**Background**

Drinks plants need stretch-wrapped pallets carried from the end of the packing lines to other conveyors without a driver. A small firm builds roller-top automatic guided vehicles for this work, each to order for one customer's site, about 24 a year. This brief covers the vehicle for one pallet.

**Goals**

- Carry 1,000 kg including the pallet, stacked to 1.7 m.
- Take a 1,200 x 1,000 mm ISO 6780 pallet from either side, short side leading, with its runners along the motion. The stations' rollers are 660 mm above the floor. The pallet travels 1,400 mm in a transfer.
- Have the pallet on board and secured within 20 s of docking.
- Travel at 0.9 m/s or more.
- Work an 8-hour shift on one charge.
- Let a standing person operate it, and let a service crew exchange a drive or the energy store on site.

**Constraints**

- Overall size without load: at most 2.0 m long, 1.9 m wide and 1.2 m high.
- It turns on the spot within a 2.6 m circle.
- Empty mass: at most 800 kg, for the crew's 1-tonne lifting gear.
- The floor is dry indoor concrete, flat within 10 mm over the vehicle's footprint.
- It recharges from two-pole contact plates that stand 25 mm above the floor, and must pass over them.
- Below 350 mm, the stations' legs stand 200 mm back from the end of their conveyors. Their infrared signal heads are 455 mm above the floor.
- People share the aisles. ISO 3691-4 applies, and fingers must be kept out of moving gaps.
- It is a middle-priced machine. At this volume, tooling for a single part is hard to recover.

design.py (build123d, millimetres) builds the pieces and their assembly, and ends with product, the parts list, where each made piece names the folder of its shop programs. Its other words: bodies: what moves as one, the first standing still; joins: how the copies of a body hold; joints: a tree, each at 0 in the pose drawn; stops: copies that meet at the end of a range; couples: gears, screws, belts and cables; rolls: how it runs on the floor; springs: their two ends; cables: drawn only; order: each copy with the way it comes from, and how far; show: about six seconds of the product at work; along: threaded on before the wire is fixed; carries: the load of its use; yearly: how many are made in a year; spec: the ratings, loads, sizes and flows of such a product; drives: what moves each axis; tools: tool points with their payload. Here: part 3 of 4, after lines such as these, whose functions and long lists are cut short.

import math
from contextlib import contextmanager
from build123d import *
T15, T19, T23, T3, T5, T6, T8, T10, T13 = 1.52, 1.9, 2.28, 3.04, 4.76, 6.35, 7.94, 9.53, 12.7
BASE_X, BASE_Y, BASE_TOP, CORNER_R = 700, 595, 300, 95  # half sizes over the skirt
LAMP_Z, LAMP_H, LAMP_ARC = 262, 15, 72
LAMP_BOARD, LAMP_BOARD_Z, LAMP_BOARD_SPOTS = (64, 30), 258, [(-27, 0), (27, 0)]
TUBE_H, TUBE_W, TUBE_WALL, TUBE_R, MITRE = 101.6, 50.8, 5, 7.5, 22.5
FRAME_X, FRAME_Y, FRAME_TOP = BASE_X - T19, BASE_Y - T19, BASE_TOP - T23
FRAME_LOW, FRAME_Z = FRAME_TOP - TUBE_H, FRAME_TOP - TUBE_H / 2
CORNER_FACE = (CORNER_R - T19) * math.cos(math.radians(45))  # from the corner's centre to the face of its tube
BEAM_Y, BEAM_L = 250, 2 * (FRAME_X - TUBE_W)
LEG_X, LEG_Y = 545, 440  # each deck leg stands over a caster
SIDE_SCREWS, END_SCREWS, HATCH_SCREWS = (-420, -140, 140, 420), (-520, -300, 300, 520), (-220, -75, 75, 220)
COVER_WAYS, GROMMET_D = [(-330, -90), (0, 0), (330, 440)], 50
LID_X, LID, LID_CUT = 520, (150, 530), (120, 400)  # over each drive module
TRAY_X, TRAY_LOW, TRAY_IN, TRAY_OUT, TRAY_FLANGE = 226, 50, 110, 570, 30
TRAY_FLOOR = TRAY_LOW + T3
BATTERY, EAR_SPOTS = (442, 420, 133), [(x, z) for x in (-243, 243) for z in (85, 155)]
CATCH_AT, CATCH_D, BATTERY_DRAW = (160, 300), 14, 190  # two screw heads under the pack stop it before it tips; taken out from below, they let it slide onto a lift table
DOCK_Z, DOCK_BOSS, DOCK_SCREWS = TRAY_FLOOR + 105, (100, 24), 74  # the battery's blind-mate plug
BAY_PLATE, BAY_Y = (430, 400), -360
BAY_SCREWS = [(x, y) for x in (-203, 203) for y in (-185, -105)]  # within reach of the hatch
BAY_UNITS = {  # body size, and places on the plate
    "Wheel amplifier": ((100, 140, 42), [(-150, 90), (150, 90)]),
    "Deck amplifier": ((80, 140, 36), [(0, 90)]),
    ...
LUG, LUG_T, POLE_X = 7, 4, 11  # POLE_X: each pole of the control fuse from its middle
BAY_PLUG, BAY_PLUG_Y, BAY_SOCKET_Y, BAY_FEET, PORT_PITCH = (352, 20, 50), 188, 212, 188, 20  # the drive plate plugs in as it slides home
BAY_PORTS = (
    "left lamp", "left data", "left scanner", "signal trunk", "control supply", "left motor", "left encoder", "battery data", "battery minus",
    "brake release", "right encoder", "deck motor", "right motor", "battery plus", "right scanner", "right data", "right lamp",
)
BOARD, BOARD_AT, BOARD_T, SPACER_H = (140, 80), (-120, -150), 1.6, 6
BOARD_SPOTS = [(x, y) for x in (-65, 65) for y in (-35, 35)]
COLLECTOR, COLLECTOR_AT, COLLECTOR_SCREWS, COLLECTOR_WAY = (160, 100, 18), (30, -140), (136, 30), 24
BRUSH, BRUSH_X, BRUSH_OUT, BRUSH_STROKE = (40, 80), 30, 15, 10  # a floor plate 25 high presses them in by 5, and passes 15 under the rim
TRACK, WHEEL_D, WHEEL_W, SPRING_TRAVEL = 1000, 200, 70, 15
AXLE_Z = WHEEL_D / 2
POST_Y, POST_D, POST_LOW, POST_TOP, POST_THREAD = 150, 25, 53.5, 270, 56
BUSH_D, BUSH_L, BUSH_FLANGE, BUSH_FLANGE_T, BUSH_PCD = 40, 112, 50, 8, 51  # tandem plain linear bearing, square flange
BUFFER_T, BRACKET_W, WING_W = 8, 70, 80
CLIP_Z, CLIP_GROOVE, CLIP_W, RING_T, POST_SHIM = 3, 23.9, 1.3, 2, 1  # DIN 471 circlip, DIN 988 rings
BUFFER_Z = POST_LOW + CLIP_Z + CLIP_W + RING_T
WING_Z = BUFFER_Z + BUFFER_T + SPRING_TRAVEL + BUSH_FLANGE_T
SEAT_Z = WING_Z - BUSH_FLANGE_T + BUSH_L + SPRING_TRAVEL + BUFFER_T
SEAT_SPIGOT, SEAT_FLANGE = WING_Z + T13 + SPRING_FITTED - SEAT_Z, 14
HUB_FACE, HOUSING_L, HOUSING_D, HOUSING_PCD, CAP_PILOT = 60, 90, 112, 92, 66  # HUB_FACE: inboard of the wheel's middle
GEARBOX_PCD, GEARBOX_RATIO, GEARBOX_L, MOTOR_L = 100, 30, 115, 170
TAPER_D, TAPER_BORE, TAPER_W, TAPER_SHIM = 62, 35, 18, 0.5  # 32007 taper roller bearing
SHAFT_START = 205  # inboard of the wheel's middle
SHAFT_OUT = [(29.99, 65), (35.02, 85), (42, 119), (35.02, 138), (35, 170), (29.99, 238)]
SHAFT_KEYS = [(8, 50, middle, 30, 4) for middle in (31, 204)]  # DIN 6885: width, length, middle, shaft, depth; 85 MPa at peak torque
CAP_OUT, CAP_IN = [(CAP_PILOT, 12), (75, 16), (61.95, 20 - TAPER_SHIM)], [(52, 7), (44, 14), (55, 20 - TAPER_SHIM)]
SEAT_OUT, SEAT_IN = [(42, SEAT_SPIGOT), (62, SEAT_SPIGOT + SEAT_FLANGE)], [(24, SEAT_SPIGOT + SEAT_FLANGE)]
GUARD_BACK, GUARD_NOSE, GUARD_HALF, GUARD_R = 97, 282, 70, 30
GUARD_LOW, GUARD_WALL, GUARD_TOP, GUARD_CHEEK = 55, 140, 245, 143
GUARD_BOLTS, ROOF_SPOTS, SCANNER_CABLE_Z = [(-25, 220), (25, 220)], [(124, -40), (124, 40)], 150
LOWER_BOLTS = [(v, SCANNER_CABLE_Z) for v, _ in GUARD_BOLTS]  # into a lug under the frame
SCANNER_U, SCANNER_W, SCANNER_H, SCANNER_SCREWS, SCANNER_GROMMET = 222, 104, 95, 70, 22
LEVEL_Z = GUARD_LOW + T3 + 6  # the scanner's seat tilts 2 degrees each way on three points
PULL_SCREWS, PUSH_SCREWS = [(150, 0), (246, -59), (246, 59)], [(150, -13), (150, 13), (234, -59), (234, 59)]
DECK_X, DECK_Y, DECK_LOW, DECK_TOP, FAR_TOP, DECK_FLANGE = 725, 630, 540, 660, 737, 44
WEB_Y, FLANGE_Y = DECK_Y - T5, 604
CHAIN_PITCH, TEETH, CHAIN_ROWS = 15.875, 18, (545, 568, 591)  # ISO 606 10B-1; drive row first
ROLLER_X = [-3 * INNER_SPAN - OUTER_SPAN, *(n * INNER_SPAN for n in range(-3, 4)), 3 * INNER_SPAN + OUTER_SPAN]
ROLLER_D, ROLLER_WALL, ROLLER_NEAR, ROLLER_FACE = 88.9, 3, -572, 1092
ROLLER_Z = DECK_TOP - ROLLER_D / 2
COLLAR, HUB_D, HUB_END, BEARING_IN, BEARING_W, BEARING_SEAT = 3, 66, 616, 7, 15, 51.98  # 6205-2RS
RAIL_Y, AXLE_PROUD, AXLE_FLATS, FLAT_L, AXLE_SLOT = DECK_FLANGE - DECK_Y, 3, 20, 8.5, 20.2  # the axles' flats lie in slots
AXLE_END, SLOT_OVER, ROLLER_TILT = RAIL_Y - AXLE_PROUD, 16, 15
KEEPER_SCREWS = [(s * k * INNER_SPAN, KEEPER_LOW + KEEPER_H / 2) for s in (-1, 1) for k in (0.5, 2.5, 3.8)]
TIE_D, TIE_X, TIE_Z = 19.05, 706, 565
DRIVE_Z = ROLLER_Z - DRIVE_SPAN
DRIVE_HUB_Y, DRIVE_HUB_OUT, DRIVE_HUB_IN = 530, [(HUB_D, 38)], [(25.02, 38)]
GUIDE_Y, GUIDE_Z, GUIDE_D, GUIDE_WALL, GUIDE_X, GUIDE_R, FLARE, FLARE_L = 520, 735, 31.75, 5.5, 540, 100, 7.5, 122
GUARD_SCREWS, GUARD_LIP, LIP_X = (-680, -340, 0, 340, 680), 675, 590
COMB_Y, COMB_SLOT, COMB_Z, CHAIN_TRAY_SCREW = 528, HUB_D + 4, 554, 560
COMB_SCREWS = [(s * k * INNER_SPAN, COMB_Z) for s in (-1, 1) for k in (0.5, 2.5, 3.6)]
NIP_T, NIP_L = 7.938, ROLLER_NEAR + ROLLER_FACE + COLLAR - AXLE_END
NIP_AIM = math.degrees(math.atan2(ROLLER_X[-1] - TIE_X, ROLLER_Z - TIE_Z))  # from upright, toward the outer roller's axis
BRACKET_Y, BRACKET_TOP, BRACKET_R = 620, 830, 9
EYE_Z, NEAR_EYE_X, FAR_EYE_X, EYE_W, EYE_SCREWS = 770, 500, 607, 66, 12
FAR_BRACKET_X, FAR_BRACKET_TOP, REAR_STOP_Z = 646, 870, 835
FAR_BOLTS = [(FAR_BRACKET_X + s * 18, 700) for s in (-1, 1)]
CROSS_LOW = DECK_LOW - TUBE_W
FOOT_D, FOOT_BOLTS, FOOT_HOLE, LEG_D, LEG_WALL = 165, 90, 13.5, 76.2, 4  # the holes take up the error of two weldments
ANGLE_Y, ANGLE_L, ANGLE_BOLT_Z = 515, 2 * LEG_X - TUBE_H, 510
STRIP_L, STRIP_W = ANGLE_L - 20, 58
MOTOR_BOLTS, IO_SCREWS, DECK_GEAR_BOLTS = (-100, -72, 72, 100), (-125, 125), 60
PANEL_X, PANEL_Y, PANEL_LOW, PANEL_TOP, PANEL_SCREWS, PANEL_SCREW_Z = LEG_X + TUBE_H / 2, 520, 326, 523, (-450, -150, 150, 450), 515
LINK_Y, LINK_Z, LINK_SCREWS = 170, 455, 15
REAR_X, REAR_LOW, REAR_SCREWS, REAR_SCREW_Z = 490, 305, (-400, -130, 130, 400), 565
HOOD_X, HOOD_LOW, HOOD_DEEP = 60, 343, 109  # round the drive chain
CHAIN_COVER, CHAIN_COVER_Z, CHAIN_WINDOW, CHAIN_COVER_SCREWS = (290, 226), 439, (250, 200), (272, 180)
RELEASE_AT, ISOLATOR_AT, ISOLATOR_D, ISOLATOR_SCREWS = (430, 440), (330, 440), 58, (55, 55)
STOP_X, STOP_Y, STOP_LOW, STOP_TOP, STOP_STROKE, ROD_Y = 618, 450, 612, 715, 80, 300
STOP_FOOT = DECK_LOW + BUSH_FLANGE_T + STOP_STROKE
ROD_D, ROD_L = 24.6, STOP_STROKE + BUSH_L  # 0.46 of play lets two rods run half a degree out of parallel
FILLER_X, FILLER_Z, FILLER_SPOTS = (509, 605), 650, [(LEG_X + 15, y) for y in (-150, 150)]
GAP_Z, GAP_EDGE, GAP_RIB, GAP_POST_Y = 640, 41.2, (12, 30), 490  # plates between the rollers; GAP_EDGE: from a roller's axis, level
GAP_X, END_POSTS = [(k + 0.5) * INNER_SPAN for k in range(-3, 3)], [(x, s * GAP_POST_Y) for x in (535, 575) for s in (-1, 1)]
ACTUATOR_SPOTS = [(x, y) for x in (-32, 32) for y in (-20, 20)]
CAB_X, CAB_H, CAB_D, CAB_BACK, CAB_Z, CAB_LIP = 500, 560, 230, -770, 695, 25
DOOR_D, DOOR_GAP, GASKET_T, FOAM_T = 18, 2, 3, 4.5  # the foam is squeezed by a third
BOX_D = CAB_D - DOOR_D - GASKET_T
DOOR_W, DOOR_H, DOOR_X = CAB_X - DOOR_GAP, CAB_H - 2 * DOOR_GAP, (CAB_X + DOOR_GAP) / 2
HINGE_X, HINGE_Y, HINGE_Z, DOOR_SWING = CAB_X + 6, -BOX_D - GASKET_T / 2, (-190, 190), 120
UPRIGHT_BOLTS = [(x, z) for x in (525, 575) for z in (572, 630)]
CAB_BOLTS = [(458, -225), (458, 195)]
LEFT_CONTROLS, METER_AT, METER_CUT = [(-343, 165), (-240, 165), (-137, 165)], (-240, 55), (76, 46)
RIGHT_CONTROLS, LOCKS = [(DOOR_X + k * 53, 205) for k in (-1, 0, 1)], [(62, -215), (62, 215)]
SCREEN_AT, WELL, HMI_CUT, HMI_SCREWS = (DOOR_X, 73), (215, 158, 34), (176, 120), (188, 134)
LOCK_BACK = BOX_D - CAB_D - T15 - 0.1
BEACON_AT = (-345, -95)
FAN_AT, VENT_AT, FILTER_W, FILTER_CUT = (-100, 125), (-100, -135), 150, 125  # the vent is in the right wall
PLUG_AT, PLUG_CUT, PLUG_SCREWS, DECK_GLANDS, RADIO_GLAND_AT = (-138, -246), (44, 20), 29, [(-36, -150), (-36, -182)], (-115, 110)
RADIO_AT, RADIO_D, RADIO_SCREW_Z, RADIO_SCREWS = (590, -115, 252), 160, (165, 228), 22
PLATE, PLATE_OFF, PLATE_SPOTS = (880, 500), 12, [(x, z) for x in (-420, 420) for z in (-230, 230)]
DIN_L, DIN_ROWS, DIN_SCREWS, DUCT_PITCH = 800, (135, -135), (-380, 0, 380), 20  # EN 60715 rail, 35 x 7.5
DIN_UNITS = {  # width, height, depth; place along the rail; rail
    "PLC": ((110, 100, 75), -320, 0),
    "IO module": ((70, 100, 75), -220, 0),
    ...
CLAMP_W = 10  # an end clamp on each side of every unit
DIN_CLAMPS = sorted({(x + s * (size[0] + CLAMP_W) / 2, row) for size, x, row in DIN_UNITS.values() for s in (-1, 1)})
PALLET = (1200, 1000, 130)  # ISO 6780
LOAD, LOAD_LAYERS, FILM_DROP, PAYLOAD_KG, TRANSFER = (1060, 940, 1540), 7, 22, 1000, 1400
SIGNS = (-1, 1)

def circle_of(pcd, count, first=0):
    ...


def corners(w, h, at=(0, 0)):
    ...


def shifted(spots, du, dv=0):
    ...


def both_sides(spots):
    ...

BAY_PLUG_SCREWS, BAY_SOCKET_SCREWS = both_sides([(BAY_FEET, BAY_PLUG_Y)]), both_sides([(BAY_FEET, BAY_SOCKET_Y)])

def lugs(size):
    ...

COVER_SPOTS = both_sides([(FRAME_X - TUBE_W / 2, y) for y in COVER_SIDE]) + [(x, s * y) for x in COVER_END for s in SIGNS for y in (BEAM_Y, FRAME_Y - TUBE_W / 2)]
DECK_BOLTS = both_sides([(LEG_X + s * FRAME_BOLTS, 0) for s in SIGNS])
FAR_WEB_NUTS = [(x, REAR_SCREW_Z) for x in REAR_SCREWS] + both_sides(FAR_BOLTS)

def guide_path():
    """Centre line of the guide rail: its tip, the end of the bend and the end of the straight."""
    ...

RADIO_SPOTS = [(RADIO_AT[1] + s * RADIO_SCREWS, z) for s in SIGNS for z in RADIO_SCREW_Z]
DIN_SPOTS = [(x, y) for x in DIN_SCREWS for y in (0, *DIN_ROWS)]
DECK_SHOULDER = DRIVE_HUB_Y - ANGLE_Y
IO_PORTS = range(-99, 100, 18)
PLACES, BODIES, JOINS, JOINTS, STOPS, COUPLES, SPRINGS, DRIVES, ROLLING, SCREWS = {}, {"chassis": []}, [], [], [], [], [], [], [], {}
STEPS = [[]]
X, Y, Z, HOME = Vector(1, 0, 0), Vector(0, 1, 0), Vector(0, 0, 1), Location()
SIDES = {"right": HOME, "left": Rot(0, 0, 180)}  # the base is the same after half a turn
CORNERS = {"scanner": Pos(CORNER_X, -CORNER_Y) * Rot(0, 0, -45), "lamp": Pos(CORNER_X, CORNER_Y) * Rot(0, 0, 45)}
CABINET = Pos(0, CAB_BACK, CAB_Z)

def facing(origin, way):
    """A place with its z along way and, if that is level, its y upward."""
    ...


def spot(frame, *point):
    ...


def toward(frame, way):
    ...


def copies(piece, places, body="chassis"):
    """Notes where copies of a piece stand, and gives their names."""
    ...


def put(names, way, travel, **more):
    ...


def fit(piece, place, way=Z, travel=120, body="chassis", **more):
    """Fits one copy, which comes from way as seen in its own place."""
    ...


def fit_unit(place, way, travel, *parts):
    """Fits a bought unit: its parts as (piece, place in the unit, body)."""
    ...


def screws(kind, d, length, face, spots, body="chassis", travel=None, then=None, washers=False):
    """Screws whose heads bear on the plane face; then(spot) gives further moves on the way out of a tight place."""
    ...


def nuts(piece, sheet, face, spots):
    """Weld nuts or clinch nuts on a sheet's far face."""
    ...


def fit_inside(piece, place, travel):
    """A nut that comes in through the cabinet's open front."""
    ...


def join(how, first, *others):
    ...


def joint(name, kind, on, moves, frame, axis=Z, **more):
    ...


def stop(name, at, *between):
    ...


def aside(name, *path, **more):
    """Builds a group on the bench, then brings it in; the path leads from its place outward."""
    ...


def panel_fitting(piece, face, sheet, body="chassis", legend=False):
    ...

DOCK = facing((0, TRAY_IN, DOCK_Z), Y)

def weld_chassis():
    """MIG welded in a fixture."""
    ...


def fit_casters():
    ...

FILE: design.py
def fit_drive_module(side):
    base = SIDES[side] * Pos(TRACK / 2, 0, 0)
    carrier, wheel, rotor = f"{side} carrier", f"{side} wheel", f"{side} rotor"
    outward, inward = (lambda x: base * facing((x, 0, AXLE_Z), X)), (lambda x: base * facing((x, 0, AXLE_Z), -X))
    shaft_at, gearbox_at, along = outward(-SHAFT_START), inward(-HUB_FACE - HOUSING_L), Vector(*toward(base, X))
    posts = [base * Pos(0, s * POST_Y, 0) for s in SIGNS]
    with aside(f"{side} drive", along * -80, -Z * 260):  # from below, as in service
        plate = fit("Hub plate", outward(-HUB_FACE), body=carrier)
        for post in posts:
            join("weld", fit("Wing", post * Pos(0, 0, WING_Z), X, 20, carrier), plate)
        with aside(f"{side} hub", along * -110):
            housing = fit("Hub housing", inward(-HUB_FACE), body=carrier)
            with aside(f"{side} spindle", along * 130):
                shaft = fit("Wheel shaft", shaft_at, body=wheel)
                for way, z in ((-Z, SHAFT_OUT[1][1] - TAPER_W), (Z, SHAFT_OUT[2][1])):
                    cone, cup = fit_unit(shaft_at * Pos(0, 0, z), way, 125, ("Taper bearing cone", HOME, wheel), ("Taper bearing cup", HOME, carrier))
                    join("press", cone, shaft)
                    join("press", cup, housing)
            fit("Bearing shim", inward(CAP_OUT[0][1] - HUB_FACE) * Pos(0, 0, CAP_OUT[-1][1]), -Z, 110, carrier)
            cap = fit("Bearing cap", inward(CAP_OUT[0][1] - HUB_FACE), -Z, 110, carrier)
            join("press", fit("Lip seal", inward(CAP_OUT[0][1] - HUB_FACE), -Z, 95, carrier), cap)
        screws("Cap screw", 8, 30, outward(T13 - HUB_FACE), circle_of(HOUSING_PCD, 6), carrier)
        for _, _, middle, d, deep in SHAFT_KEYS:
            fit("Key 8x50", shaft_at * Pos(0, d / 2 - deep, middle), Y, 10, wheel)
        _, output, motor, turning = fit_unit(
            gearbox_at, Z, 70, ("Wheel gearbox", HOME, carrier), ("Gearbox output", HOME, wheel), ("Wheel motor", Pos(0, 0, GEARBOX_L), carrier), ("Wheel rotor", Pos(0, 0, GEARBOX_L - 44), rotor)
        )
        screws("Cap screw", 6, 25, gearbox_at * Pos(0, 0, 10), circle_of(GEARBOX_PCD, 4, 45), carrier, then=lambda at: [at * 3])
        _, tyre = fit_unit(outward(-WHEEL_W / 2), Z, 80, ("Wheel core", HOME, wheel), ("Wheel tyre", HOME, wheel))
        fit("End washer", outward(WHEEL_W / 2), Z, 10, wheel)
        join("glue", shaft, *screws("Bolt", 12, 30, outward(WHEEL_W / 2 + T6), [(0, 0)], wheel))  # thread-locker
        for post, piece in zip(posts[::-1], ("Floating bush", "Linear bearing")):
            bearing = fit(piece, post * Pos(0, 0, WING_Z - BUSH_FLANGE_T), -Z, 120, carrier)
            screws("Cap screw", 5, 12, post * facing((0, 0, WING_Z - BUSH_FLANGE_T + 5.1), -Z), circle_of(BUSH_PCD, 4, 45), carrier)
            fit("Post", post * Pos(0, 0, POST_LOW), -Z, 200)
            lower = fit("Buffer", post * Pos(0, 0, BUFFER_Z), -Z, 18)
            join("glue", fit("Support ring", post * Pos(0, 0, BUFFER_Z - RING_T), -Z, 10), lower)
            fit("Circlip", post * Pos(0, 0, BUFFER_Z - RING_T - 1.2), -Z, 10)
            spring = fit("Wheel spring", post * Pos(0, 0, WING_Z + T13), Z, 180)
            upper = fit("Buffer", post * Pos(0, 0, SEAT_Z - BUFFER_T), Z, 70)
            join("glue", fit("Spring seat", post * Pos(0, 0, SEAT_Z), Z, 62), upper)
            fit("Lock nut M24", post * Pos(0, 0, SEAT_Z + SEAT_OUT[1][1]), Z, 40)
            SPRINGS.append({"copy": spring, "from": [carrier, spot(post, 0, 0, WING_Z + T13)], "to": ["chassis", spot(post, 0, 0, SEAT_Z + SEAT_SPIGOT)]})
    for post in posts:
        screws("Bolt", 12, 30, post * facing((0, 0, POST_LOW - T10), -Z), [(0, 0)])
        fit("Post shim", post * Pos(0, 0, POST_TOP), X, 50)
        screws("Bolt", 12, 30, post * Pos(0, 0, POST_TOP + POST_SHIM + T10), [(0, 0)])
    joint(f"{side} suspension", "slide", "chassis", carrier, posts[0] * Pos(0, 0, WING_Z + BUSH_L / 2), range=[-SPRING_TRAVEL, SPRING_TRAVEL])
    stop(f"{side} suspension", -SPRING_TRAVEL, bearing, lower)
    stop(f"{side} suspension", SPRING_TRAVEL, bearing, upper)
    joint(wheel, "hinge", carrier, wheel, Pos(spot(base, 0, 0, AXLE_Z)), X)
    joint(rotor, "hinge", carrier, rotor, Pos(spot(gearbox_at, 0, 0, GEARBOX_L + 60)), X)
    COUPLES.append({"follows": rotor, "drive": wheel, "ratio": GEARBOX_RATIO, "between": [turning, output], "unit": True})
    DRIVES.append({"joint": wheel, "by": [motor, turning], "rated": 65, "peak": 160, "speed": 600, "brake": True})  # 2.4 N m x 30 x 0.9; 3000 rpm / 30
    ROLLING.append([wheel, tyre])


BAY = Pos(0, BAY_Y, TRAY_FLOOR + T6)
BOARD_PLACE = BAY * Pos(*BOARD_AT, SPACER_H)
LAMP_PLACE = CORNERS["lamp"] * facing((CORNER_FACE + SPACER_H, 0, LAMP_BOARD_Z), X)


def fit_board(piece, place, spots):
    put(copies("Board spacer", [place * Pos(*at, -SPACER_H) for at in spots]), toward(place, Z), 10)
    fit(piece, place, Z, 20)
    screws("Button screw", 3, 6, place * Pos(0, 0, BOARD_T), spots)


def fit_bays():
    fit("Bay socket", BAY * Pos(0, BAY_SOCKET_Y, 0), Z, 20)
    screws("Cap screw", 6, 12, BAY * Pos(0, 0, LUG_T - T6), BAY_SOCKET_SCREWS)
    collector = BAY * Pos(*COLLECTOR_AT, -T6)
    with aside("drive bay", -Y * 500):
        fit("Drive plate", BAY * Pos(0, 0, -T6))
        for piece, (size, places) in BAY_UNITS.items():
            put(copies(piece, [BAY * Pos(*at) for at in places]), Z, 90)
            screws("Cap screw", 4, 10, BAY * Pos(0, 0, LUG_T), [hole for at in places for hole in shifted(lugs(size), *at)])
        fit("Bay plug", BAY * Pos(0, BAY_PLUG_Y, 0), Z, 60)
        screws("Cap screw", 4, 10, BAY * Pos(0, 0, LUG_T), BAY_PLUG_SCREWS)
        fit_board("Switch board", BOARD_PLACE, BOARD_SPOTS)
        poles = {"minus brush": Pos(-BRUSH_X, 0, 0), "plus brush": Pos(BRUSH_X, 0, 0)}
        holder, *brushes = fit_unit(collector, -Z, 20, ("Charging collector", HOME, "chassis"), *(("Charging brush", at, pole) for pole, at in poles.items()))
        screws("Cap screw", 4, 12, collector * facing((0, 0, -6), -Z), corners(*COLLECTOR_SCREWS), travel=25)
    screws("Cap screw", 6, 16, BAY, BAY_SCREWS)
    for (pole, at), brush in zip(poles.items(), brushes):
        joint(pole, "slide", "chassis", pole, collector * at * Pos(0, 0, -COLLECTOR[2]), range=[0, BRUSH_STROKE], holds_by="load")  # the floor plate lifts it, and it springs back
        for end in (0, BRUSH_STROKE):
            stop(pole, end, brush, holder)
    fit("Battery socket", DOCK, Z, 20)
    screws("Cap screw", 4, 10, DOCK * Pos(0, 0, 5), both_sides([(DOCK_SCREWS, 0)]), travel=40)
    fit("Battery", Pos(0, TRAY_OUT, TRAY_FLOOR), Y, 480)
    screws("Button screw", 8, 12, facing((0, CATCH_AT[1], TRAY_FLOOR), -Z), both_sides([(CATCH_AT[0], 0)]))
    screws("Cap screw", 6, 10, facing((0, TRAY_OUT + 2, 0), Y), EAR_SPOTS)


def close_base():
    for side, turn in SIDES.items():
        fit_board("Lamp board", turn * LAMP_PLACE, LAMP_BOARD_SPOTS)
        with aside(f"{side} skirt", toward(turn, X * 480)):
            ledge = fit("Ledge", turn)
            join("weld", fit("Rim", turn, -Z, 20), ledge)
            skirt = join("weld", fit("Skirt", turn, Z, 20), ledge)
            join("glue", fit("Lamp lens", turn * CORNERS["lamp"] * Pos(0, 0, LAMP_Z - LAMP_H / 2), -X, 40), skirt)
        screws("Button screw", 5, 8, turn * facing((BASE_X, 0, FRAME_Z), X), [(y, 0) for y in SIDE_SCREWS])
        fit("Hatch", turn * Pos(0, BASE_Y, 0), Y, 40)
    for turn in SIDES.values():
        screws("Button screw", 5, 8, turn * facing((0, BASE_Y, FRAME_Z), Y), [(x, 0) for x in END_SCREWS + HATCH_SCREWS])
    fit("Top cover", Pos(0, 0, FRAME_TOP), Z, 30)
    screws("Button screw", 5, 8, Pos(0, 0, BASE_TOP), COVER_SPOTS)
    put(copies("Service lid", [Pos(s * LID_X, 0, BASE_TOP) for s in SIGNS]), Z, 10)
    screws("Button screw", 5, 10, Pos(0, 0, BASE_TOP + T23), corners(2 * LID_X, 2 * BEAM_Y))
    for at in COVER_WAYS:
        fit("Grommet", Pos(*at, FRAME_TOP - 2), Z, 12)
    for side, turn in SIDES.items():
        corner = turn * CORNERS["scanner"]
        put(copies("Scanner standoff", [corner * facing((CORNER_FACE, v, z), X) for v, z in GUARD_BOLTS + LOWER_BOLTS]), toward(corner, X), 40)
        with aside(f"{side} scanner guard", toward(corner, X * 60)):
            wall = fit("Scanner wall", corner)
            join("weld", fit("Scanner floor", corner * Pos(0, 0, GUARD_LOW), -Z, 10), wall)
            join("weld", fit("Scanner back", corner, Z, 130), wall)
            fit("Small grommet", corner * facing((GUARD_BACK - 2, 0, SCANNER_CABLE_Z), X), Z, 12)
        screws("Cap screw", 8, 50, corner * facing((GUARD_BACK + T5, 0, 0), X), GUARD_BOLTS + LOWER_BOLTS)
        with aside(f"{side} scanner", Z * 200):
            fit("Scanner seat", corner * Pos(0, 0, LEVEL_Z))
            screws("Cap screw", 5, 12, corner * Pos(0, 0, GUARD_LOW + T3 + 12), PUSH_SCREWS)
            fit_unit(corner * Pos(SCANNER_U, 0, LEVEL_Z + T3), Z, 20, ("Scanner", HOME, "chassis"), ("Scanner window", HOME, "chassis"))
            screws("Button screw", 5, 10, corner * facing((SCANNER_U, 0, LEVEL_Z), -Z), corners(SCANNER_SCREWS, SCANNER_SCREWS))
        screws("Cap screw", 5, 12, corner * Pos(0, 0, LEVEL_Z + T3), PULL_SCREWS)
        fit("Scanner roof", corner * Pos(0, 0, GUARD_TOP), Z, 20)
        screws("Button screw", 4, 8, corner * Pos(0, 0, GUARD_TOP + T3), ROOF_SPOTS)


def weld_pedestal():
    bearers = [fit("Bearer", turn * Pos(LEG_X, 0, CROSS_LOW + TUBE_W / 2)) for turn in SIDES.values()]
    angles = [join("weld", fit("Tie angle", turn * Pos(0, ANGLE_Y, DECK_LOW) * Rot(180, 0, 0), -Z, 60), *bearers) for turn in SIDES.values()]
    nuts("Weld nut M8", angles[0], facing((0, ANGLE_Y - T6, ANGLE_BOLT_Z), -Y), [(x, 0) for x in MOTOR_BOLTS])
    join("weld", fit("Tie strip", Pos(0, ANGLE_Y - T6, DECK_LOW - T6) * Rot(135, 0, 0) * Pos(0, 0, STRIP_W / 2), Z, 20), angles[0])
    for turn, bearer in zip(SIDES.values(), bearers):
        for s in SIGNS:
            join("weld", fit("Bearer cap", turn * facing((LEG_X, s * (DECK_Y - T3), CROSS_LOW + TUBE_W / 2), Y * s), Z, 10), bearer)
            leg = join("weld", fit("Leg", turn * Pos(LEG_X, s * LEG_Y, BASE_TOP + T13), -Z, 20), bearer)
            join("weld", fit("Foot", turn * Pos(LEG_X, s * LEG_Y, BASE_TOP), -Z, 20), leg)
        join("weld", fit("Stop guard", turn, X, 20), bearer)
    for s, bearer in zip((1, -1), bearers):
        join("weld", fit("Frame gusset", facing((s * (PANEL_X + T8 / 2) - T8 / 2, 0, 0), X), Z * s, 20), bearer)


def fit_load_stop(side):
    base, body = SIDES[side] * Pos(LEG_X, 0, 0), f"{side} stop"
    case, rod = fit_unit(base * Pos(0, 0, CROSS_LOW), -Z, 160, ("Stop actuator", HOME, "chassis"), ("Actuator rod", Pos(0, 0, STOP_FOOT - CROSS_LOW), body))
    screws("Cap screw", 5, 16, base * facing((0, 0, CROSS_LOW - 8), -Z), ACTUATOR_SPOTS)
    for s in SIGNS:
        guide = base * Pos(0, s * ROD_Y, 0)
        bearing = fit("Linear bearing", guide * facing((0, 0, DECK_LOW + BUSH_FLANGE_T), -Z), -Z, 120)
        screws("Cap screw", 5, 8, guide * Pos(0, 0, DECK_LOW + BUSH_FLANGE_T - 5.1), circle_of(BUSH_PCD, 4, 45), travel=15)
        fit("Stop rod", guide * Pos(0, 0, STOP_FOOT - ROD_L), Z, 130, body)
        washer = fit("End washer", guide * Pos(0, 0, STOP_FOOT - ROD_L - T6), -Z, 10, body)
        screws("Bolt", 12, 25, guide * facing((0, 0, STOP_FOOT - ROD_L - T6), -Z), [(0, 0)], body)
    with aside(f"{side} blade", Z * 40):
        foot = fit("Stop foot", base * Pos(0, 0, STOP_FOOT), body=body)
        join("weld", fit("Stop blade", SIDES[side] * facing((STOP_X - T8, 0, (STOP_TOP + STOP_LOW) / 2), X), Z, 10, body), foot)
    screws("Bolt", 12, 25, base * Pos(0, 0, STOP_FOOT + T8), [(0, s * ROD_Y) for s in SIGNS], body)
    fit("Shoulder screw", base * Pos(0, 0, STOP_FOOT), Z, 25, body)
    joint(body, "slide", "chassis", body, base * Pos(0, 0, DECK_LOW), range=[-STOP_STROKE, 0])
    stop(body, -STOP_STROKE, foot, bearing)
    stop(body, 0, washer, bearing)
    DRIVES.append({"joint": body, "by": [case, rod], "rated": 1000, "peak": 1300, "speed": 25, "brake": True})  # it has no brake, but its screw locks itself


DECK_DRIVE, IO_PLACE = facing((0, ANGLE_Y, DRIVE_Z), Y), facing((0, -ANGLE_Y, ANGLE_BOLT_Z), -Y)

QUARTER = Rot(0, 0, 90)


def fit_deck_drive():
    """Gives the motor's sprocket."""
    hub_at, body = DECK_DRIVE * Pos(0, 0, DECK_SHOULDER), "conveyor"
    with aside("deck drive", Y * 240):
        fit("Motor plate", DECK_DRIVE)
        _, motor, output = fit_unit(DECK_DRIVE, -Z, 60, ("Deck gearbox", HOME, "chassis"), ("Deck motor", HOME, "chassis"), ("Deck output shaft", HOME, body))
        screws("Bolt", 8, 20, DECK_DRIVE * Pos(0, 0, T6), corners(DECK_GEAR_BOLTS, DECK_GEAR_BOLTS))
        fit("Key 8x28", hub_at * Rot(0, 0, -90) * Pos(0, 8.5, 18), Y, 10, body)
        with aside("drive sprocket", Y * 45):
            hub = fit("Drive hub", hub_at, body=body)
            sprocket = join("weld", fit("Sprocket", facing((0, CHAIN_ROWS[0], DRIVE_Z), Y) * QUARTER, Z, 30, body), hub)
        fit("End washer", hub_at * Pos(0, 0, DRIVE_HUB_OUT[0][1]), Z, 10, body)
        join("glue", output, *screws("Bolt", 12, 30, hub_at * Pos(0, 0, DRIVE_HUB_OUT[0][1] + T6), [(0, 0)], body))  # thread-locker
    screws("Bolt", 8, 25, facing((0, ANGLE_Y + T6, ANGLE_BOLT_Z), Y), [(x, 0) for x in MOTOR_BOLTS], washers=True)
    joint(body, "hinge", "chassis", body, hub_at)
    DRIVES.append({"joint": body, "by": [motor, output], "rated": 65, "peak": 130, "speed": 257, "brake": True})  # 1.27 N m x 70 x 0.73; 3000 rpm / 70
    return sprocket


def fit_roller(n, rows):
    """Gives the roller's sprockets by their rows."""
    axis, body, sprockets = facing((ROLLER_X[n], 0, ROLLER_Z), Y), f"roller {n + 1}", {}
    near, far = axis * Pos(0, 0, ROLLER_NEAR - COLLAR), axis * Pos(0, 0, HUB_END) * Rot(180, 0, 0)
    tilt = {"at": [ROLLER_X[n], DECK_Y + AXLE_PROUD, ROLLER_Z + SLOT_OVER], "axis": [-1, 0, 0], "angle": ROLLER_TILT}
    with aside(body, toward(Rot(-ROLLER_TILT, 0, 0), -Y * 55), Z * 200, turn=tilt):  # far end first, then the near end drops into the rail
        tube = fit("Roller tube", axis * Pos(0, 0, ROLLER_NEAR), body=body)
        end = join("weld", fit("Roller end", near, -Z, 30, body), tube)
        with aside(f"{body} hub", Y * 30):  # its bearing seat is bored once the sprockets are on
            hub = join("weld", fit("Roller hub", far, body=body), tube)
            for row in sorted(rows):
                sprockets[row] = join("weld", fit("Sprocket", axis * Pos(0, 0, CHAIN_ROWS[row]) * (HOME if row else QUARTER), Z, 80, body), hub)
        fit("Roller axle", axis * Pos(0, 0, AXLE_END), Z, 1260)
        for at, housing, sleeve in ((near, end, "Near sleeve"), (far, hub, "Far sleeve")):
            _, outer = fit_unit(at * Pos(0, 0, BEARING_IN), -Z, 70, ("Bearing inner ring", HOME, "chassis"), ("Bearing outer ring", HOME, body))
            join("press", outer, housing)
            fit(sleeve, at * Pos(0, 0, BEARING_IN) * Rot(180, 0, 0), Z, 55)
    joint(body, "hinge", "chassis", body, axis)
    return sprockets


def chain(piece, place, follows, drive, between):
    name = copies(piece, [place])[0]
    STEPS[-1].append({"put": [name], "in_place": "threaded"})
    COUPLES.append({"follows": follows, "drive": drive, "between": between, "belt": name})


def fit_frame(piece, turn, way):
    with aside(piece.lower(), way):
        frame = fit(piece, turn * Pos(0, -DECK_Y, DECK_LOW))
        nuts("Weld nut M10", frame, turn * Pos(0, -FLANGE_Y, DECK_LOW + T5), DECK_BOLTS)
        if piece == "Near frame":
            nuts("Weld nut M10", frame, facing((0, -WEB_Y, 0), Y), both_sides(UPRIGHT_BOLTS))
            join("weld", frame, fit("Axle rail", facing((0, RAIL_Y, 0), Y), Z, 20))
            join("weld", frame, *put(copies("Near bracket", [Pos(s * NEAR_EYE_X, -BRACKET_Y, DECK_TOP) for s in SIGNS]), Z, 20))
        else:
            nuts("Clinch nut M6", frame, facing((0, WEB_Y, 0), -Y), FAR_WEB_NUTS)
            nuts("Clinch nut M6", frame, facing((0, FLANGE_Y, FAR_TOP - T5), -Z), [(x, 0) for x in GUARD_SCREWS])
    screws("Cap screw", 10, 20, turn * facing((0, -FLANGE_Y, DECK_LOW - TUBE_WALL), -Z), DECK_BOLTS, travel=70)


def fit_frames():
    """Both frames stand, and are tied, before the first roller goes in."""
    fit_frame("Far frame", SIDES["left"], Z * 210)
    with aside("chain tray", -Y * 40, Z * 200):
        nuts("Clinch nut M4", fit("Chain tray", Pos(0, COMB_Y, DECK_LOW)), facing((0, COMB_Y + T19, 0), Y), COMB_SCREWS)
    screws("Button screw", 5, 8, Pos(0, CHAIN_TRAY_SCREW, DECK_LOW + T19), both_sides([(LEG_X, 0)]))
    for side, s in zip(SIDES, (1, -1)):
        with aside(f"{side} tie", -Y * 50, Z * 200):
            tie = fit("Edge tie", facing((s * TIE_X, -WEB_Y, TIE_Z), Y))
            aimed = facing((s * TIE_X, AXLE_END, TIE_Z), Y) * Rot(0, 0, s * NIP_AIM)
            join("weld", fit("Nip guard", aimed * Pos(0, (TIE_D + NIP_T) / 2), Y, 10), tie)
    screws("Bolt", 10, 25, facing((0, DECK_Y, TIE_Z), Y), both_sides([(TIE_X, 0)]))
    fit_frame("Near frame", HOME, -Y * 60)
    screws("Bolt", 10, 25, facing((0, -DECK_Y, TIE_Z), -Y), both_sides([(TIE_X, 0)]))


def fit_deck_sensors():
    put(copies("Far bracket", [facing((0, DECK_Y + T5 * (s > 0), 0), -Y * s) for s in SIGNS]), Y, 20)
    screws("Cap screw", 6, 16, facing((0, DECK_Y + T5, 0), Y), both_sides(FAR_BOLTS))
    for s in SIGNS:
        panel_fitting("Emergency stop", facing((s * FAR_BRACKET_X, DECK_Y + T5, REAR_STOP_Z), Y), T5)
        for outside, t in ((facing((s * FAR_EYE_X, DECK_Y + T5, EYE_Z), Y), T5), (facing((s * NEAR_EYE_X, -BRACKET_Y, EYE_Z), -Y), T6)):
            fit("Photocell", outside * Pos(0, 0, -t) * Rot(0, 180, 0), Z, 20)
            screws("Button screw", 4, 12, outside, both_sides([(EYE_SCREWS, 0)]))


def build_deck():
    weld_pedestal()
    for side in SIDES:
        fit_load_stop(side)
    motor_sprocket, middle = fit_deck_drive(), len(ROLLER_X) // 2
    fit("Deck IO module", IO_PLACE, Z, 40)
    screws("Cap screw", 5, 12, IO_PLACE * Pos(0, 0, 6), [(x, 0) for x in IO_SCREWS])
    fit_frames()
    gaps = range(len(ROLLER_X) - 1)
    sprockets = [fit_roller(n, {1 + gap % 2 for gap in (n - 1, n) if gap in gaps} | ({0} if n == middle else set())) for n in range(len(ROLLER_X))]
    keeper = facing((0, RAIL_Y + T5, 0), Y)
    fit("Axle keeper", keeper, Y, 40)
    screws("Button screw", 5, 8, keeper * Pos(0, 0, T3), KEEPER_SCREWS)
    chain("Drive chain", facing((0, CHAIN_ROWS[0], (ROLLER_Z + DRIVE_Z) / 2), Y) * QUARTER, f"roller {middle + 1}", "conveyor", [sprockets[middle][0], motor_sprocket])
    for gap in sorted(gaps, key=lambda gap: abs(gap + 0.5 - middle)):
        row, (inner, outer) = 1 + gap % 2, ((gap, gap + 1) if gap >= middle else (gap + 1, gap))
        place = facing(((ROLLER_X[gap] + ROLLER_X[gap + 1]) / 2, CHAIN_ROWS[row], ROLLER_Z), Y)
        chain("Outer chain" if gap in (gaps[0], gaps[-1]) else "Inner chain", place, f"roller {outer + 1}", f"roller {inner + 1}", [sprockets[outer][row], sprockets[inner][row]])
    fit("Chain comb", Pos(0, COMB_Y - T19, 0), Z, 200)
    screws("Button screw", 4, 6, facing((0, COMB_Y - T19, 0), -Y), COMB_SCREWS)
    for turn in SIDES.values():
        put(copies("Filler post", [turn * Pos(*at, DECK_LOW) for at in FILLER_SPOTS]), Z, 120)
        fit("Stop filler", turn, Z, 130)
        screws("Button screw", 8, 12, turn * Pos(0, 0, FILLER_Z + T3), FILLER_SPOTS)
    posts, level = [(x, s * GAP_POST_Y) for x in GAP_X for s in SIGNS] + both_sides(END_POSTS), Pos(0, 0, GAP_Z + T3 / 2)
    put(copies("Gap post", [Pos(*at, DECK_LOW) for at in posts]), Z, 120)
    for n, x in enumerate(GAP_X, 1):
        with aside(f"gap filler {n}", Z * 130):
            join("weld", fit("Gap filler", Pos(x, 0, GAP_Z)), fit("Gap rib", Pos(x, 0, GAP_Z), -Z, 40))
    put(copies("Far end filler", [level, level * Rot(0, 180, 0)]), Z, 130)
    put(copies("Near end filler", [level * Rot(180, 0, 0), level * Rot(0, 0, 180)]), Z, 130)
    screws("Button screw", 8, 12, Pos(0, 0, GAP_Z + T3), posts)
    with aside("chain guard", Z * 80):
        join("weld", fit("Chain guard", Pos(0, GUIDE_Y, FAR_TOP)), fit("Guard lip", Pos(0, GUIDE_Y, FAR_TOP), -Z, 20))
    screws("Button screw", 6, 16, Pos(0, FLANGE_Y, FAR_TOP + T5), [(x, 0) for x in GUARD_SCREWS])
    fit_deck_sensors()
    with aside("guide", Y * 60):
        middle, (tip, bend, _) = Pos(0, -GUIDE_Y - GUIDE_D / 2, GUIDE_Z), guide_path()
        rail = fit("Guide rail", middle)
        for s in SIGNS:
            join("weld", fit("Guide arm", facing((s * NEAR_EYE_X, T6 - BRACKET_Y, GUIDE_Z), Y), -Z, 15), rail)
            mouth = middle * facing((s * tip[0], tip[1], 0), Vector(s * (bend[0] - tip[0]), bend[1] - tip[1]))
            join("press", fit("Tube plug", mouth * Pos(0, 0, -4), -Z, 15), rail)
    screws("Bolt", 8, 20, facing((0, -BRACKET_Y, GUIDE_Z), -Y), both_sides([(NEAR_EYE_X, 0)]))


def close_pedestal():
    for side, turn in SIDES.items():
        with aside(f"{side} panel", toward(turn, X * 250)):
            fit("Side panel", turn * Pos(PANEL_X, 0, 0))
            hood = turn * Pos(PANEL_X + T19, -LINK_Y, LINK_Z)
            fit("Link hood", hood, X, 10)
            fit("Optical link", hood * facing((T3, 0, 0), X), Z, 40)
            screws("Button screw", 4, 12, hood * facing((-T19, 0, 0), -X), both_sides([(LINK_SCREWS, 0)]))
        screws("Button screw", 5, 8, turn * facing((PANEL_X + T19, 0, PANEL_SCREW_Z), X), [(y, 0) for y in PANEL_SCREWS])
    with aside("drive guard", Y * 130):
        fit("Drive guard", Pos(0, DECK_Y, 0))
        panel_fitting("Release socket", facing((RELEASE_AT[0], DECK_Y + T3, RELEASE_AT[1]), Y), T3)
        fit("Isolator", facing((ISOLATOR_AT[0], DECK_Y + T3, ISOLATOR_AT[1]), Y), Z, 65)
        screws("Button screw", 4, 10, facing((ISOLATOR_AT[0], DECK_Y, ISOLATOR_AT[1]), -Y), corners(*ISOLATOR_SCREWS), travel=70)
    screws("Button screw", 6, 12, facing((0, DECK_Y + T3, REAR_SCREW_Z), Y), [(x, 0) for x in REAR_SCREWS])
    window = facing((0, DECK_Y + T3, CHAIN_COVER_Z), Y)
    with aside("chain cover", Y * 130):
        cover = fit("Chain cover", window)
        join("weld", cover, *put(copies("Chain hood", [Pos(0, DECK_Y + T3 - HOOD_DEEP / 2, HOOD_LOW) * turn for turn in SIDES.values()]), -Y, 20))
    screws("Button screw", 5, 8, window * Pos(0, 0, T19), corners(*CHAIN_COVER_SCREWS))


PANEL = CABINET * facing((0, -PLATE_OFF - T3, 0), -Y)


def front(at):
    return CABINET * facing((at[0], -CAB_D, at[1]), -Y)


def wall(side, at):
    return CABINET * facing((side * CAB_X, *at), X * side)


def fit_cabinet():
    for piece, s in (("Left upright", -1), ("Right upright", 1)):
        with aside(piece.lower(), -Y * 40):
            post = fit(piece, HOME)
            join("weld", post, *put(copies("Weld nut M8", [CABINET * facing((s * x, T5, z), Y) for x, z in CAB_BOLTS]), -X * s, 40))
    screws("Cap screw", 10, 20, facing((0, -DECK_Y - T5, 0), -Y), both_sides(UPRIGHT_BOLTS))
    with aside("cabinet", -Y * 60):
        shell, walls = fit("Cabinet shell", CABINET), {}
        for name, s in (("Left", -1), ("Right", 1)):
            walls[s] = join("weld", fit(f"{name} wall", CABINET * Pos(s * CAB_X, 0, 0), X * s, 40), shell)
            join("weld", walls[s], *put(copies(f"{name} hinge pin", [CABINET * Pos(s * HINGE_X, HINGE_Y, z) for z in HINGE_Z]), X * s, 10))
        join("press", shell, *put(copies("Plate standoff", [CABINET * facing((x, 0, z), -Y) for x, z in PLATE_SPOTS]), Y, 15))
        fit("Harness plug", wall(-1, PLUG_AT), Z, 20)
        screws("Button screw", 4, 8, wall(-1, PLUG_AT) * Pos(0, 0, -T15) * Rot(0, 180, 0), both_sides([(PLUG_SCREWS, 0)]), then=lambda at: [Z * 40, -X * CAB_D])
        for at in (*(wall(-1, at) for at in DECK_GLANDS), wall(1, RADIO_GLAND_AT)):
            fit("Cable gland", at, Z, 12)
            fit_inside("Gland nut", at * Pos(0, 0, -T15 - 5), 40)
        nuts("Clinch nut M6", walls[1], CABINET * facing((CAB_X - T15, 0, 0), -X), [(-y, z) for y, z in RADIO_SPOTS])
        with aside("radio", X * 30):
            fit("Radio bracket", CABINET * Pos(CAB_X, *RADIO_AT[1:]))
            fit("Radio", CABINET * Pos(RADIO_AT), Z, 10)
            screws("Button screw", 4, 12, CABINET * Pos(RADIO_AT) * facing((0, 0, -T5), -Z), [(0, s * RADIO_SCREWS) for s in SIGNS])
        screws("Button screw", 6, 12, CABINET * facing((CAB_X + T5, 0, 0), X), RADIO_SPOTS, travel=140)
        with aside("control plate", -Y * 220):
            nuts("Clinch nut M4", fit("Mounting plate", PANEL * Pos(0, 0, -T3)), PANEL * Pos(0, 0, -T3) * Rot(0, 180, 0), DIN_SPOTS)
            rails = put(copies("DIN rail", [PANEL * Pos(0, y, 0) for y in DIN_ROWS]), -Y, 10)
            screws("Button screw", 4, 8, PANEL * Pos(0, 0, 1), [(x, y) for x in DIN_SCREWS for y in DIN_ROWS])
            fit("Wire duct", PANEL, Z, 10)
            screws("Button screw", 4, 8, PANEL * Pos(0, 0, 1.5), [(x, 0) for x in DIN_SCREWS], travel=70)
            for x, row, piece in sorted([(x, row, piece) for piece, (_, x, row) in DIN_UNITS.items()] + [(*at, "End clamp") for at in DIN_CLAMPS]):
                place = PANEL * Pos(x, DIN_ROWS[row], 0)
                if piece in DIN_UNITS:
                    join("snap", fit(piece, place, Z, 15), rails[row])
                else:  # slid on from the rail's end, then screwed tight
                    join("clamp", fit(piece, place, X, DIN_L / 2 + CLAMP_W - x), rails[row])
        screws("Cap screw", 6, 12, PANEL, PLATE_SPOTS)
        fit_unit(CABINET * Pos(*BEACON_AT, CAB_H / 2), Z, 50, ("Beacon base", HOME, "chassis"), ("Beacon lens", HOME, "chassis"))
        fit_inside("Ring nut", CABINET * Pos(*BEACON_AT, CAB_H / 2 - T15 - 6), 46)
        join("glue", fit("Door gasket", CABINET * facing((0, -BOX_D, 0), -Y), Z, 10), shell)
    screws("Cap screw", 8, 16, CABINET * facing((0, -T15, 0), -Y), both_sides(CAB_BOLTS), washers=True)
    join("snap", fit("Filter fan", wall(-1, FAN_AT), Z, 60), walls[-1])
    join("snap", fit("Outlet filter", wall(1, VENT_AT), Z, 30), walls[1])


def hang_door(name, side):
    body, hinges = f"{name.lower()} door", [CABINET * Pos(side * HINGE_X, HINGE_Y, z) for z in HINGE_Z]
    with aside(body, Z * 19, -Y * 90, turn={"at": spot(hinges[0], 0, 0, 0), "axis": [0, 0, side], "angle": 90}):
        door = fit(f"{name} door", CABINET * Pos(side * DOOR_X, -CAB_D, 0) * Rot(-90, 0, 0), body=body)
        eyes = put(copies(f"{name} hinge eye", hinges, body), X * side, 10)
        join("weld", door, *eyes)
        if side < 0:
            join("glue", fit("Seam gasket", front((4.5, 0)) * Pos(0, 0, -DOOR_D - GASKET_T), Z, 30, body), door)
            for piece, at in zip(("Selector", "Pilot lamp", "Push button"), LEFT_CONTROLS):
                panel_fitting(piece, front(at), T15, body, legend=piece == "Pilot lamp")
            meter, _ = fit_unit(front(METER_AT), Z, 35, ("Battery meter", HOME, body), ("Meter glass", Pos(0, 0, 4), body))
            join("snap", meter, door)
        else:
            well = front(SCREEN_AT) * Pos(0, 0, -T15 - WELL[2])
            join("weld", fit("Screen well", well, -Z, 10, body), door)
            fit_unit(well * Pos(0, 0, T15), Z, 70, ("Touchscreen", HOME, body), ("Screen glass", Pos(0, 0, 7), body))
            screws("Button screw", 4, 8, well * Rot(0, 180, 0), corners(*HMI_SCREWS), body)
            for piece, at in zip(("Selector", "Push button", "Emergency stop"), RIGHT_CONTROLS):
                panel_fitting(piece, front(at), T15, body, legend=piece == "Push button")
            for lock, at in zip(("lower lock", "upper lock"), (front(LOCKS[0]) * Rot(0, 0, 180), front(LOCKS[1]))):
                pair = fit_unit(at, Z, 30, ("Lock body", HOME, body), ("Lock spindle", HOME, lock))
                fit("Ring nut", at * Pos(0, 0, -T15 - 6), -Z, 25, body)
                fit("Lock tongue", at * Pos(0, 0, LOCK_BACK - T3), -Z, 10, lock)
                join("glue", pair[1], *screws("Button screw", 5, 10, at * facing((0, 0, LOCK_BACK - T3), -Z), [(0, 0)], lock))  # thread-locker
                joint(lock, "hinge", body, lock, at, -Z, range=[0, 90], holds_by=pair)
                stop(lock, 90, *pair)
    joint(body, "hinge", "chassis", body, hinges[0], Z * side, range=[0, DOOR_SWING], lifts_off=True, **({"after": {"right door": 90}} if side < 0 else {}))
    stop(body, DOOR_SWING, eyes[0], f"{name} hinge pin-1")


def load_pallet():
    pallet = fit("Pallet", Pos(0, 0, DECK_TOP), Z, 220, "pallet")
    join("rests", fit("Load", Pos(0, 0, DECK_TOP + PALLET[2]), Z, 100, "pallet"), pallet)  # the film also ties it on
    # The rollers carry the pallet by friction, one after another; its slide is not coupled to any one of them
    joint("transfer", "slide", "chassis", "pallet", Pos(0, 0, DECK_TOP), -X, range=[-TRANSFER, TRANSFER], comes_out=True, lifts_off=True, after={"left stop": -STOP_STROKE, "right stop": -STOP_STROKE})


weld_chassis()
fit_casters()
for name in SIDES:
    fit_drive_module(name)
fit_bays()
close_base()
with aside("deck", Z * 100):
    build_deck()
for foot in corners(2 * LEG_X, 2 * LEG_Y):
    screws("Bolt", 10, 30, Pos(*foot, BASE_TOP + T13), corners(FOOT_BOLTS, math.copysign(FOOT_BOLTS, foot[1])), then=lambda at: [at / 4, Y * math.copysign(400, foot[1])], washers=True)
close_pedestal()
fit_cabinet()
hang_door("Left", -1)
hang_door("Right", 1)
load_pallet()


# ---------------------------------------------------------------- cables
CABLES = []


def cable(d, colour, *route):
    """A cable along a route whose corners are rounded; a point on a moving body is (body, point)."""
    bodies = [p[0] if isinstance(p[0], str) else "chassis" for p in route]
    points = [Vector(*(p[1] if isinstance(p[0], str) else p)) for p in route]
    runs = [(b - a).normalized() for a, b in zip(points, points[1:])]
    through = [(bodies[0], points[0], runs[0])]
    for body, corner, before, after in zip(bodies[1:], points[1:], runs, runs[1:]):
        reach = max(3.6 * d * math.tan(math.radians(before.get_angle(after)) / 2), 2 * d)
        through += [(body, corner - before * reach, before), (body, corner + after * reach, after)]
    through.append((bodies[-1], points[-1], runs[-1]))
    CABLES.append({"d": d, "finish": f"{colour} plastic", "through": [[body, [round(v, 2) for v in at], [round(v, 4) for v in way]] for body, at, way in through]})


def hop(d, colour, start, end, top):
    """From one terminal up, across and down to another."""
    cable(d, colour, start, (*start[:2], top), (*end[:2], top), end)


def terminal(piece, n, row, across_by=0):
    """A stud or socket on top of a unit in the drive bay; row is -1 toward the hatch, 1 away from it."""
    (_, length, h), places = BAY_UNITS[piece]
    return spot(BAY, places[n][0] + across_by, places[n][1] + row * (length / 2 - 12 if length > 70 else 18), h + 10)


BOARD_PLUGS = {
    **{name: (x, 31) for name, x in (("J1", -48), ("J2", -16), ("J9", 10), ("J10", 30), ("J11", 52))},
    **{f"J{3 + k}": (-48 + 20 * k, -31) for k in range(6)},
}
LAMP_PLUG = (0, -9)


def plug(name):
    return spot(BOARD_PLACE, *BOARD_PLUGS[name], BOARD_T)


def bay_port(name, y=BAY_PLUG_Y, across_by=0):
    """A way of the drive plate's connector, on top of its plug or of its socket."""
    return spot(BAY, (BAY_PORTS.index(name) - len(BAY_PORTS) // 2) * PORT_PITCH + across_by, y, BAY_PLUG[2])


def to_bay(d, colour, name, top, *route):
    """A lead of the vehicle; it comes down from the height top and ends on the bay's socket."""
    port = bay_port(name, BAY_SOCKET_Y)
    cable(d, colour, *route, (*port[:2], top), port)


def hub(row, across_by):
    return terminal("Signal hub", 0, row, across_by)


def wire_drive_plate():
    """All of it stays under the frame, so that the plate slides out."""
    minus, plus, fused = terminal("Bus bar", 0, 1), terminal("Bus bar", 0, -1), terminal("Main fuse", 0, 1)
    hop(9, "red", bay_port("battery plus"), terminal("Main fuse", 0, -1), 188)
    hop(9, "black", bay_port("battery minus"), minus, 170)
    hop(9, "red", terminal("Main fuse", 0, 1, -3), terminal("Contactor", 0, -1, 3), 174)
    hop(9, "red", terminal("Contactor", 0, 1, 2), terminal("Contactor", 1, 1), 174)
    hop(9, "red", terminal("Contactor", 1, -1), plus, 174)
    hop(3, "red", terminal("Contactor", 1, 1, -4), terminal("Precharge resistor", 0, 1), 155)
    hop(3, "red", terminal("Precharge resistor", 0, -1), terminal("Contactor", 1, -1, -4), 155)
    for colour, source, s in (("red", fused, 1), ("black", minus, -1)):
        hop(5, colour, source, terminal("Control fuse", 0, -1, s * POLE_X), 155 + 5 * s)
        hop(5, colour, terminal("Control fuse", 0, 1, s * POLE_X), bay_port("control supply", across_by=3 * s), 184)
    collector = BAY * Pos(*COLLECTOR_AT, 4)
    hop(8, "red", fused, terminal("Contactor", 2, -1), 172)
    hop(8, "red", spot(collector, 6, 0, 0), terminal("Contactor", 2, 1), 172)
    hop(8, "black", spot(collector, -6, 0, 0), minus, 135)
    for n, (piece, k) in enumerate((("Wheel amplifier", 0), ("Deck amplifier", 0), ("Wheel amplifier", 1))):
        hop(7, "orange", spot(BAY, *shifted(BAY_UNITS["Bus bar"][1], 20 * n - 20)[0], 25), terminal(piece, k, -1), 145)
        hop(4, "violet", hub(1, 32 + 8 * n), terminal(piece, k, -1, -24), 128 + 5 * n)
        hop(4, "grey", plug(f"J{3 + n}"), terminal(piece, k, -1, 24), 152 + 5 * n)
    hop(9, "orange", bay_port("deck motor"), terminal("Deck amplifier", 0, 1, -15), 156)
    for n, (side, s) in enumerate((("left", -1), ("right", 1))):
        hop(9, "orange", bay_port(f"{side} motor"), terminal("Wheel amplifier", n, 1), 145)
        hop(6, "green", bay_port(f"{side} encoder", across_by=3 * s), terminal("Wheel amplifier", n, 1, -35 * s), 134)
        hop(4, "yellow", bay_port(f"{side} encoder", across_by=-3 * s), hub(1, 4 * s - 6), 165)
        hop(6, "black", bay_port(f"{side} scanner"), hub(1, 26 * s - 12), 177)
        hop(6, "green", bay_port(f"{side} data"), hub(1, 35 * s - 12), 177)
        hop(4, "grey", bay_port(f"{side} lamp"), plug(f"J{6 + n}"), 191)
    hop(10, "black", bay_port("signal trunk"), hub(1, -24), 168)
    hop(4, "violet", bay_port("battery data"), hub(1, 6), 170)
    hop(5, "red", bay_port("brake release"), plug("J11"), 162)
    for k, (x, y) in enumerate(BAY_UNITS["Contactor"][1]):
        hop(4, "grey", hub(-1, 26 + 10 * k), spot(BAY, x - 15, y, 70), 182 + 5 * k)
    hop(4, "grey", hub(-1, 16), spot(BAY, *BAY_UNITS["Precharge resistor"][1][0], 24), 166)
    for k, (name, colour) in enumerate((("J1", "grey"), ("J2", "grey"), ("J9", "yellow"), ("J10", "yellow"))):
        hop(5, colour, hub(-1, 16 * k - 48), plug(name), 132)
    hop(4, "grey", plug("J8"), spot(BAY, *BAY_UNITS["Sounder"][1][0], 35), 120)


def wire_power():
    pack_y, pack_z, (way_x, way_y), (x, z), back = TRAY_IN - 10, DOCK_Z, COVER_WAYS[2], ISOLATOR_AT, DECK_Y + T3
    cable(9, "red", (40, pack_y, pack_z), (40, 62, pack_z), (way_x - 10, 62, pack_z), (way_x - 10, way_y, pack_z), (way_x - 10, way_y, z), (x - 14, back - 58, z))
    to_bay(9, "red", "battery plus", 176, (x + 14, back - 58, z), (way_x + 10, way_y, z), (way_x + 10, way_y, 176), (305, 0, 176), (305, -75, 176), (200, -75, 176))
    to_bay(9, "black", "battery minus", pack_z, (0, pack_y, pack_z))
    to_bay(4, "violet", "battery data", pack_z, (-PORT_PITCH, pack_y, pack_z))
    (x, z), y = RELEASE_AT, way_y - 14
    to_bay(5, "red", "brake release", 188, (x, back - 45, z), (x, y, z), (way_x, y, z), (way_x, y, 188), (290, -60, 188), (60, -60, 188))


def wire_motors():
    for side, s in (("left", -1), ("right", 1)):
        face, carrier = TRACK / 2 - HUB_FACE - HOUSING_L - GEARBOX_L, f"{side} carrier"
        for d, colour, lead, along, high in ((9, "orange", "motor", 110, 58), (6, "green", "encoder", MOTOR_L - 13, 52)):
            x = s * (face - along)
            to_bay(d, colour, f"{side} {lead}", 240, (carrier, (x, 0, AXLE_Z + high)), (carrier, (x, 0, 240)))
    start = spot(DECK_DRIVE, 172, -16, -43)
    to_bay(9, "orange", "deck motor", 210, start, (*start[:2], 345), (0, 0, 345), (0, 0, 210))


def round_the_base(d, colour, name, start, side, far, lane):
    """From a corner, under the rails and over the bay's wall, to the bay's socket."""
    z, x, y, inner, socket = 172 - lane, side * (668 - lane), lane - 562, side * (290 + lane), BAY_Y + BAY_SOCKET_Y
    way = [(x, 440, z), (x, -490, z), (side * 590, y, z)] if far else [(side * 560, y, z)]
    to_bay(d, colour, name, 222 + lane, *start, *way, (inner, y, z), (inner, socket, z), (inner, socket, 222 + lane))


def wire_corners():
    for s, (side, turn) in zip((1, -1), SIDES.items()):
        corner = turn * CORNERS["scanner"]
        for colour, lead, v, lane in (("green", "data", 3.5 * s, 10), ("black", "scanner", -3.5 * s, 20)):
            start = [spot(corner, u, v, SCANNER_CABLE_Z) for u in (SCANNER_U - SCANNER_W / 2 - 12, 46 - lane / 2)]
            round_the_base(6, colour, f"{side} {lead}", start, s, s < 0, lane)
        start = [spot(turn * LAMP_PLACE, LAMP_PLUG[0], y, z) for y, z in ((LAMP_PLUG[1], BOARD_T + 2), (172 - LAMP_BOARD_Z, BOARD_T + 2))]
        round_the_base(4, "grey", f"{side} lamp", start, s, s > 0, 0)


def to_port(n, drop, *route):
    """A sensor's or actuator's lead to the deck's I/O module."""
    port = spot(IO_PLACE, IO_PORTS[n], -30, 14)
    cable(5, "black", *route, (*port[:2], drop), port)


def wire_deck():
    for s in SIGNS:
        x, y, z = NEAR_EYE_X - 21, T6 + 12 - BRACKET_Y, EYE_Z
        to_port(6 + 4 * s, 455, (s * x, y, z), (s * (x - 24), y, z), (s * (x - 24), -655, z - 30), (s * (x - 24), -655, 455), (s * 200, -600, 455))
        x, y = FAR_EYE_X - 21, DECK_Y - 12
        down = s * (x - 24)
        to_port(6 + s, 448, (s * x, y, z), (down, y, z), (down, 658, z), (down, 642, 478), (down, 560, 478), (s * 470, 560, 478), (s * 470, 330, 448), (s * 470, -400, 448))
        x, y, z, down = s * FAR_BRACKET_X, DECK_Y + T5 - 45, REAR_STOP_Z, s * 550
        to_port(6 + 2 * s, 438, (x, y, z), (x, y - 22, z), (down, y - 22, z), (down, 642, z), (down, 642, 460), (down, 570, 460), (s * 480, 570, 460), (s * 480, 330, 438), (s * 480, -380, 438))
        to_port(6 + 3 * s, 428, (s * (LEG_X - 21), s * 48, 428), (s * 400, s * 48, 428), (s * 400, -360, 428))
    x, y = PANEL_X + T19 + T3 + 12, LINK_Y + 25
    to_port(6, 420, (-x, y, LINK_Z), (-x, y + 70, LINK_Z), (-x, 400, 425), (-x, 470, 470), (-x, 545, 470), (-460, 545, 470), (-460, 330, 420), (-380, -340, 420))
    to_port(11, 445, (x, -y, LINK_Z), (x, -y - 70, LINK_Z), (x, -400, 425), (x, -470, 470), (x, -545, 470), (440, -545, 445))


def din_terminal(piece, along, lane, outer=False):
    """A terminal of a unit on the rails, in line with a slot of the duct: on the side toward it, or on the outer side."""
    (_, h, _), x, row = DIN_UNITS[piece]
    return (x + along) // DUCT_PITCH * DUCT_PITCH, DIN_ROWS[row] - math.copysign(h / 2, DIN_ROWS[row]) * (-1 if outer else 1), lane


def in_duct(colour, start, end):
    cable(4, colour, *(spot(PANEL, *p) for p in (start, (start[0], 0, start[2]), (end[0], 0, end[2]), end)))
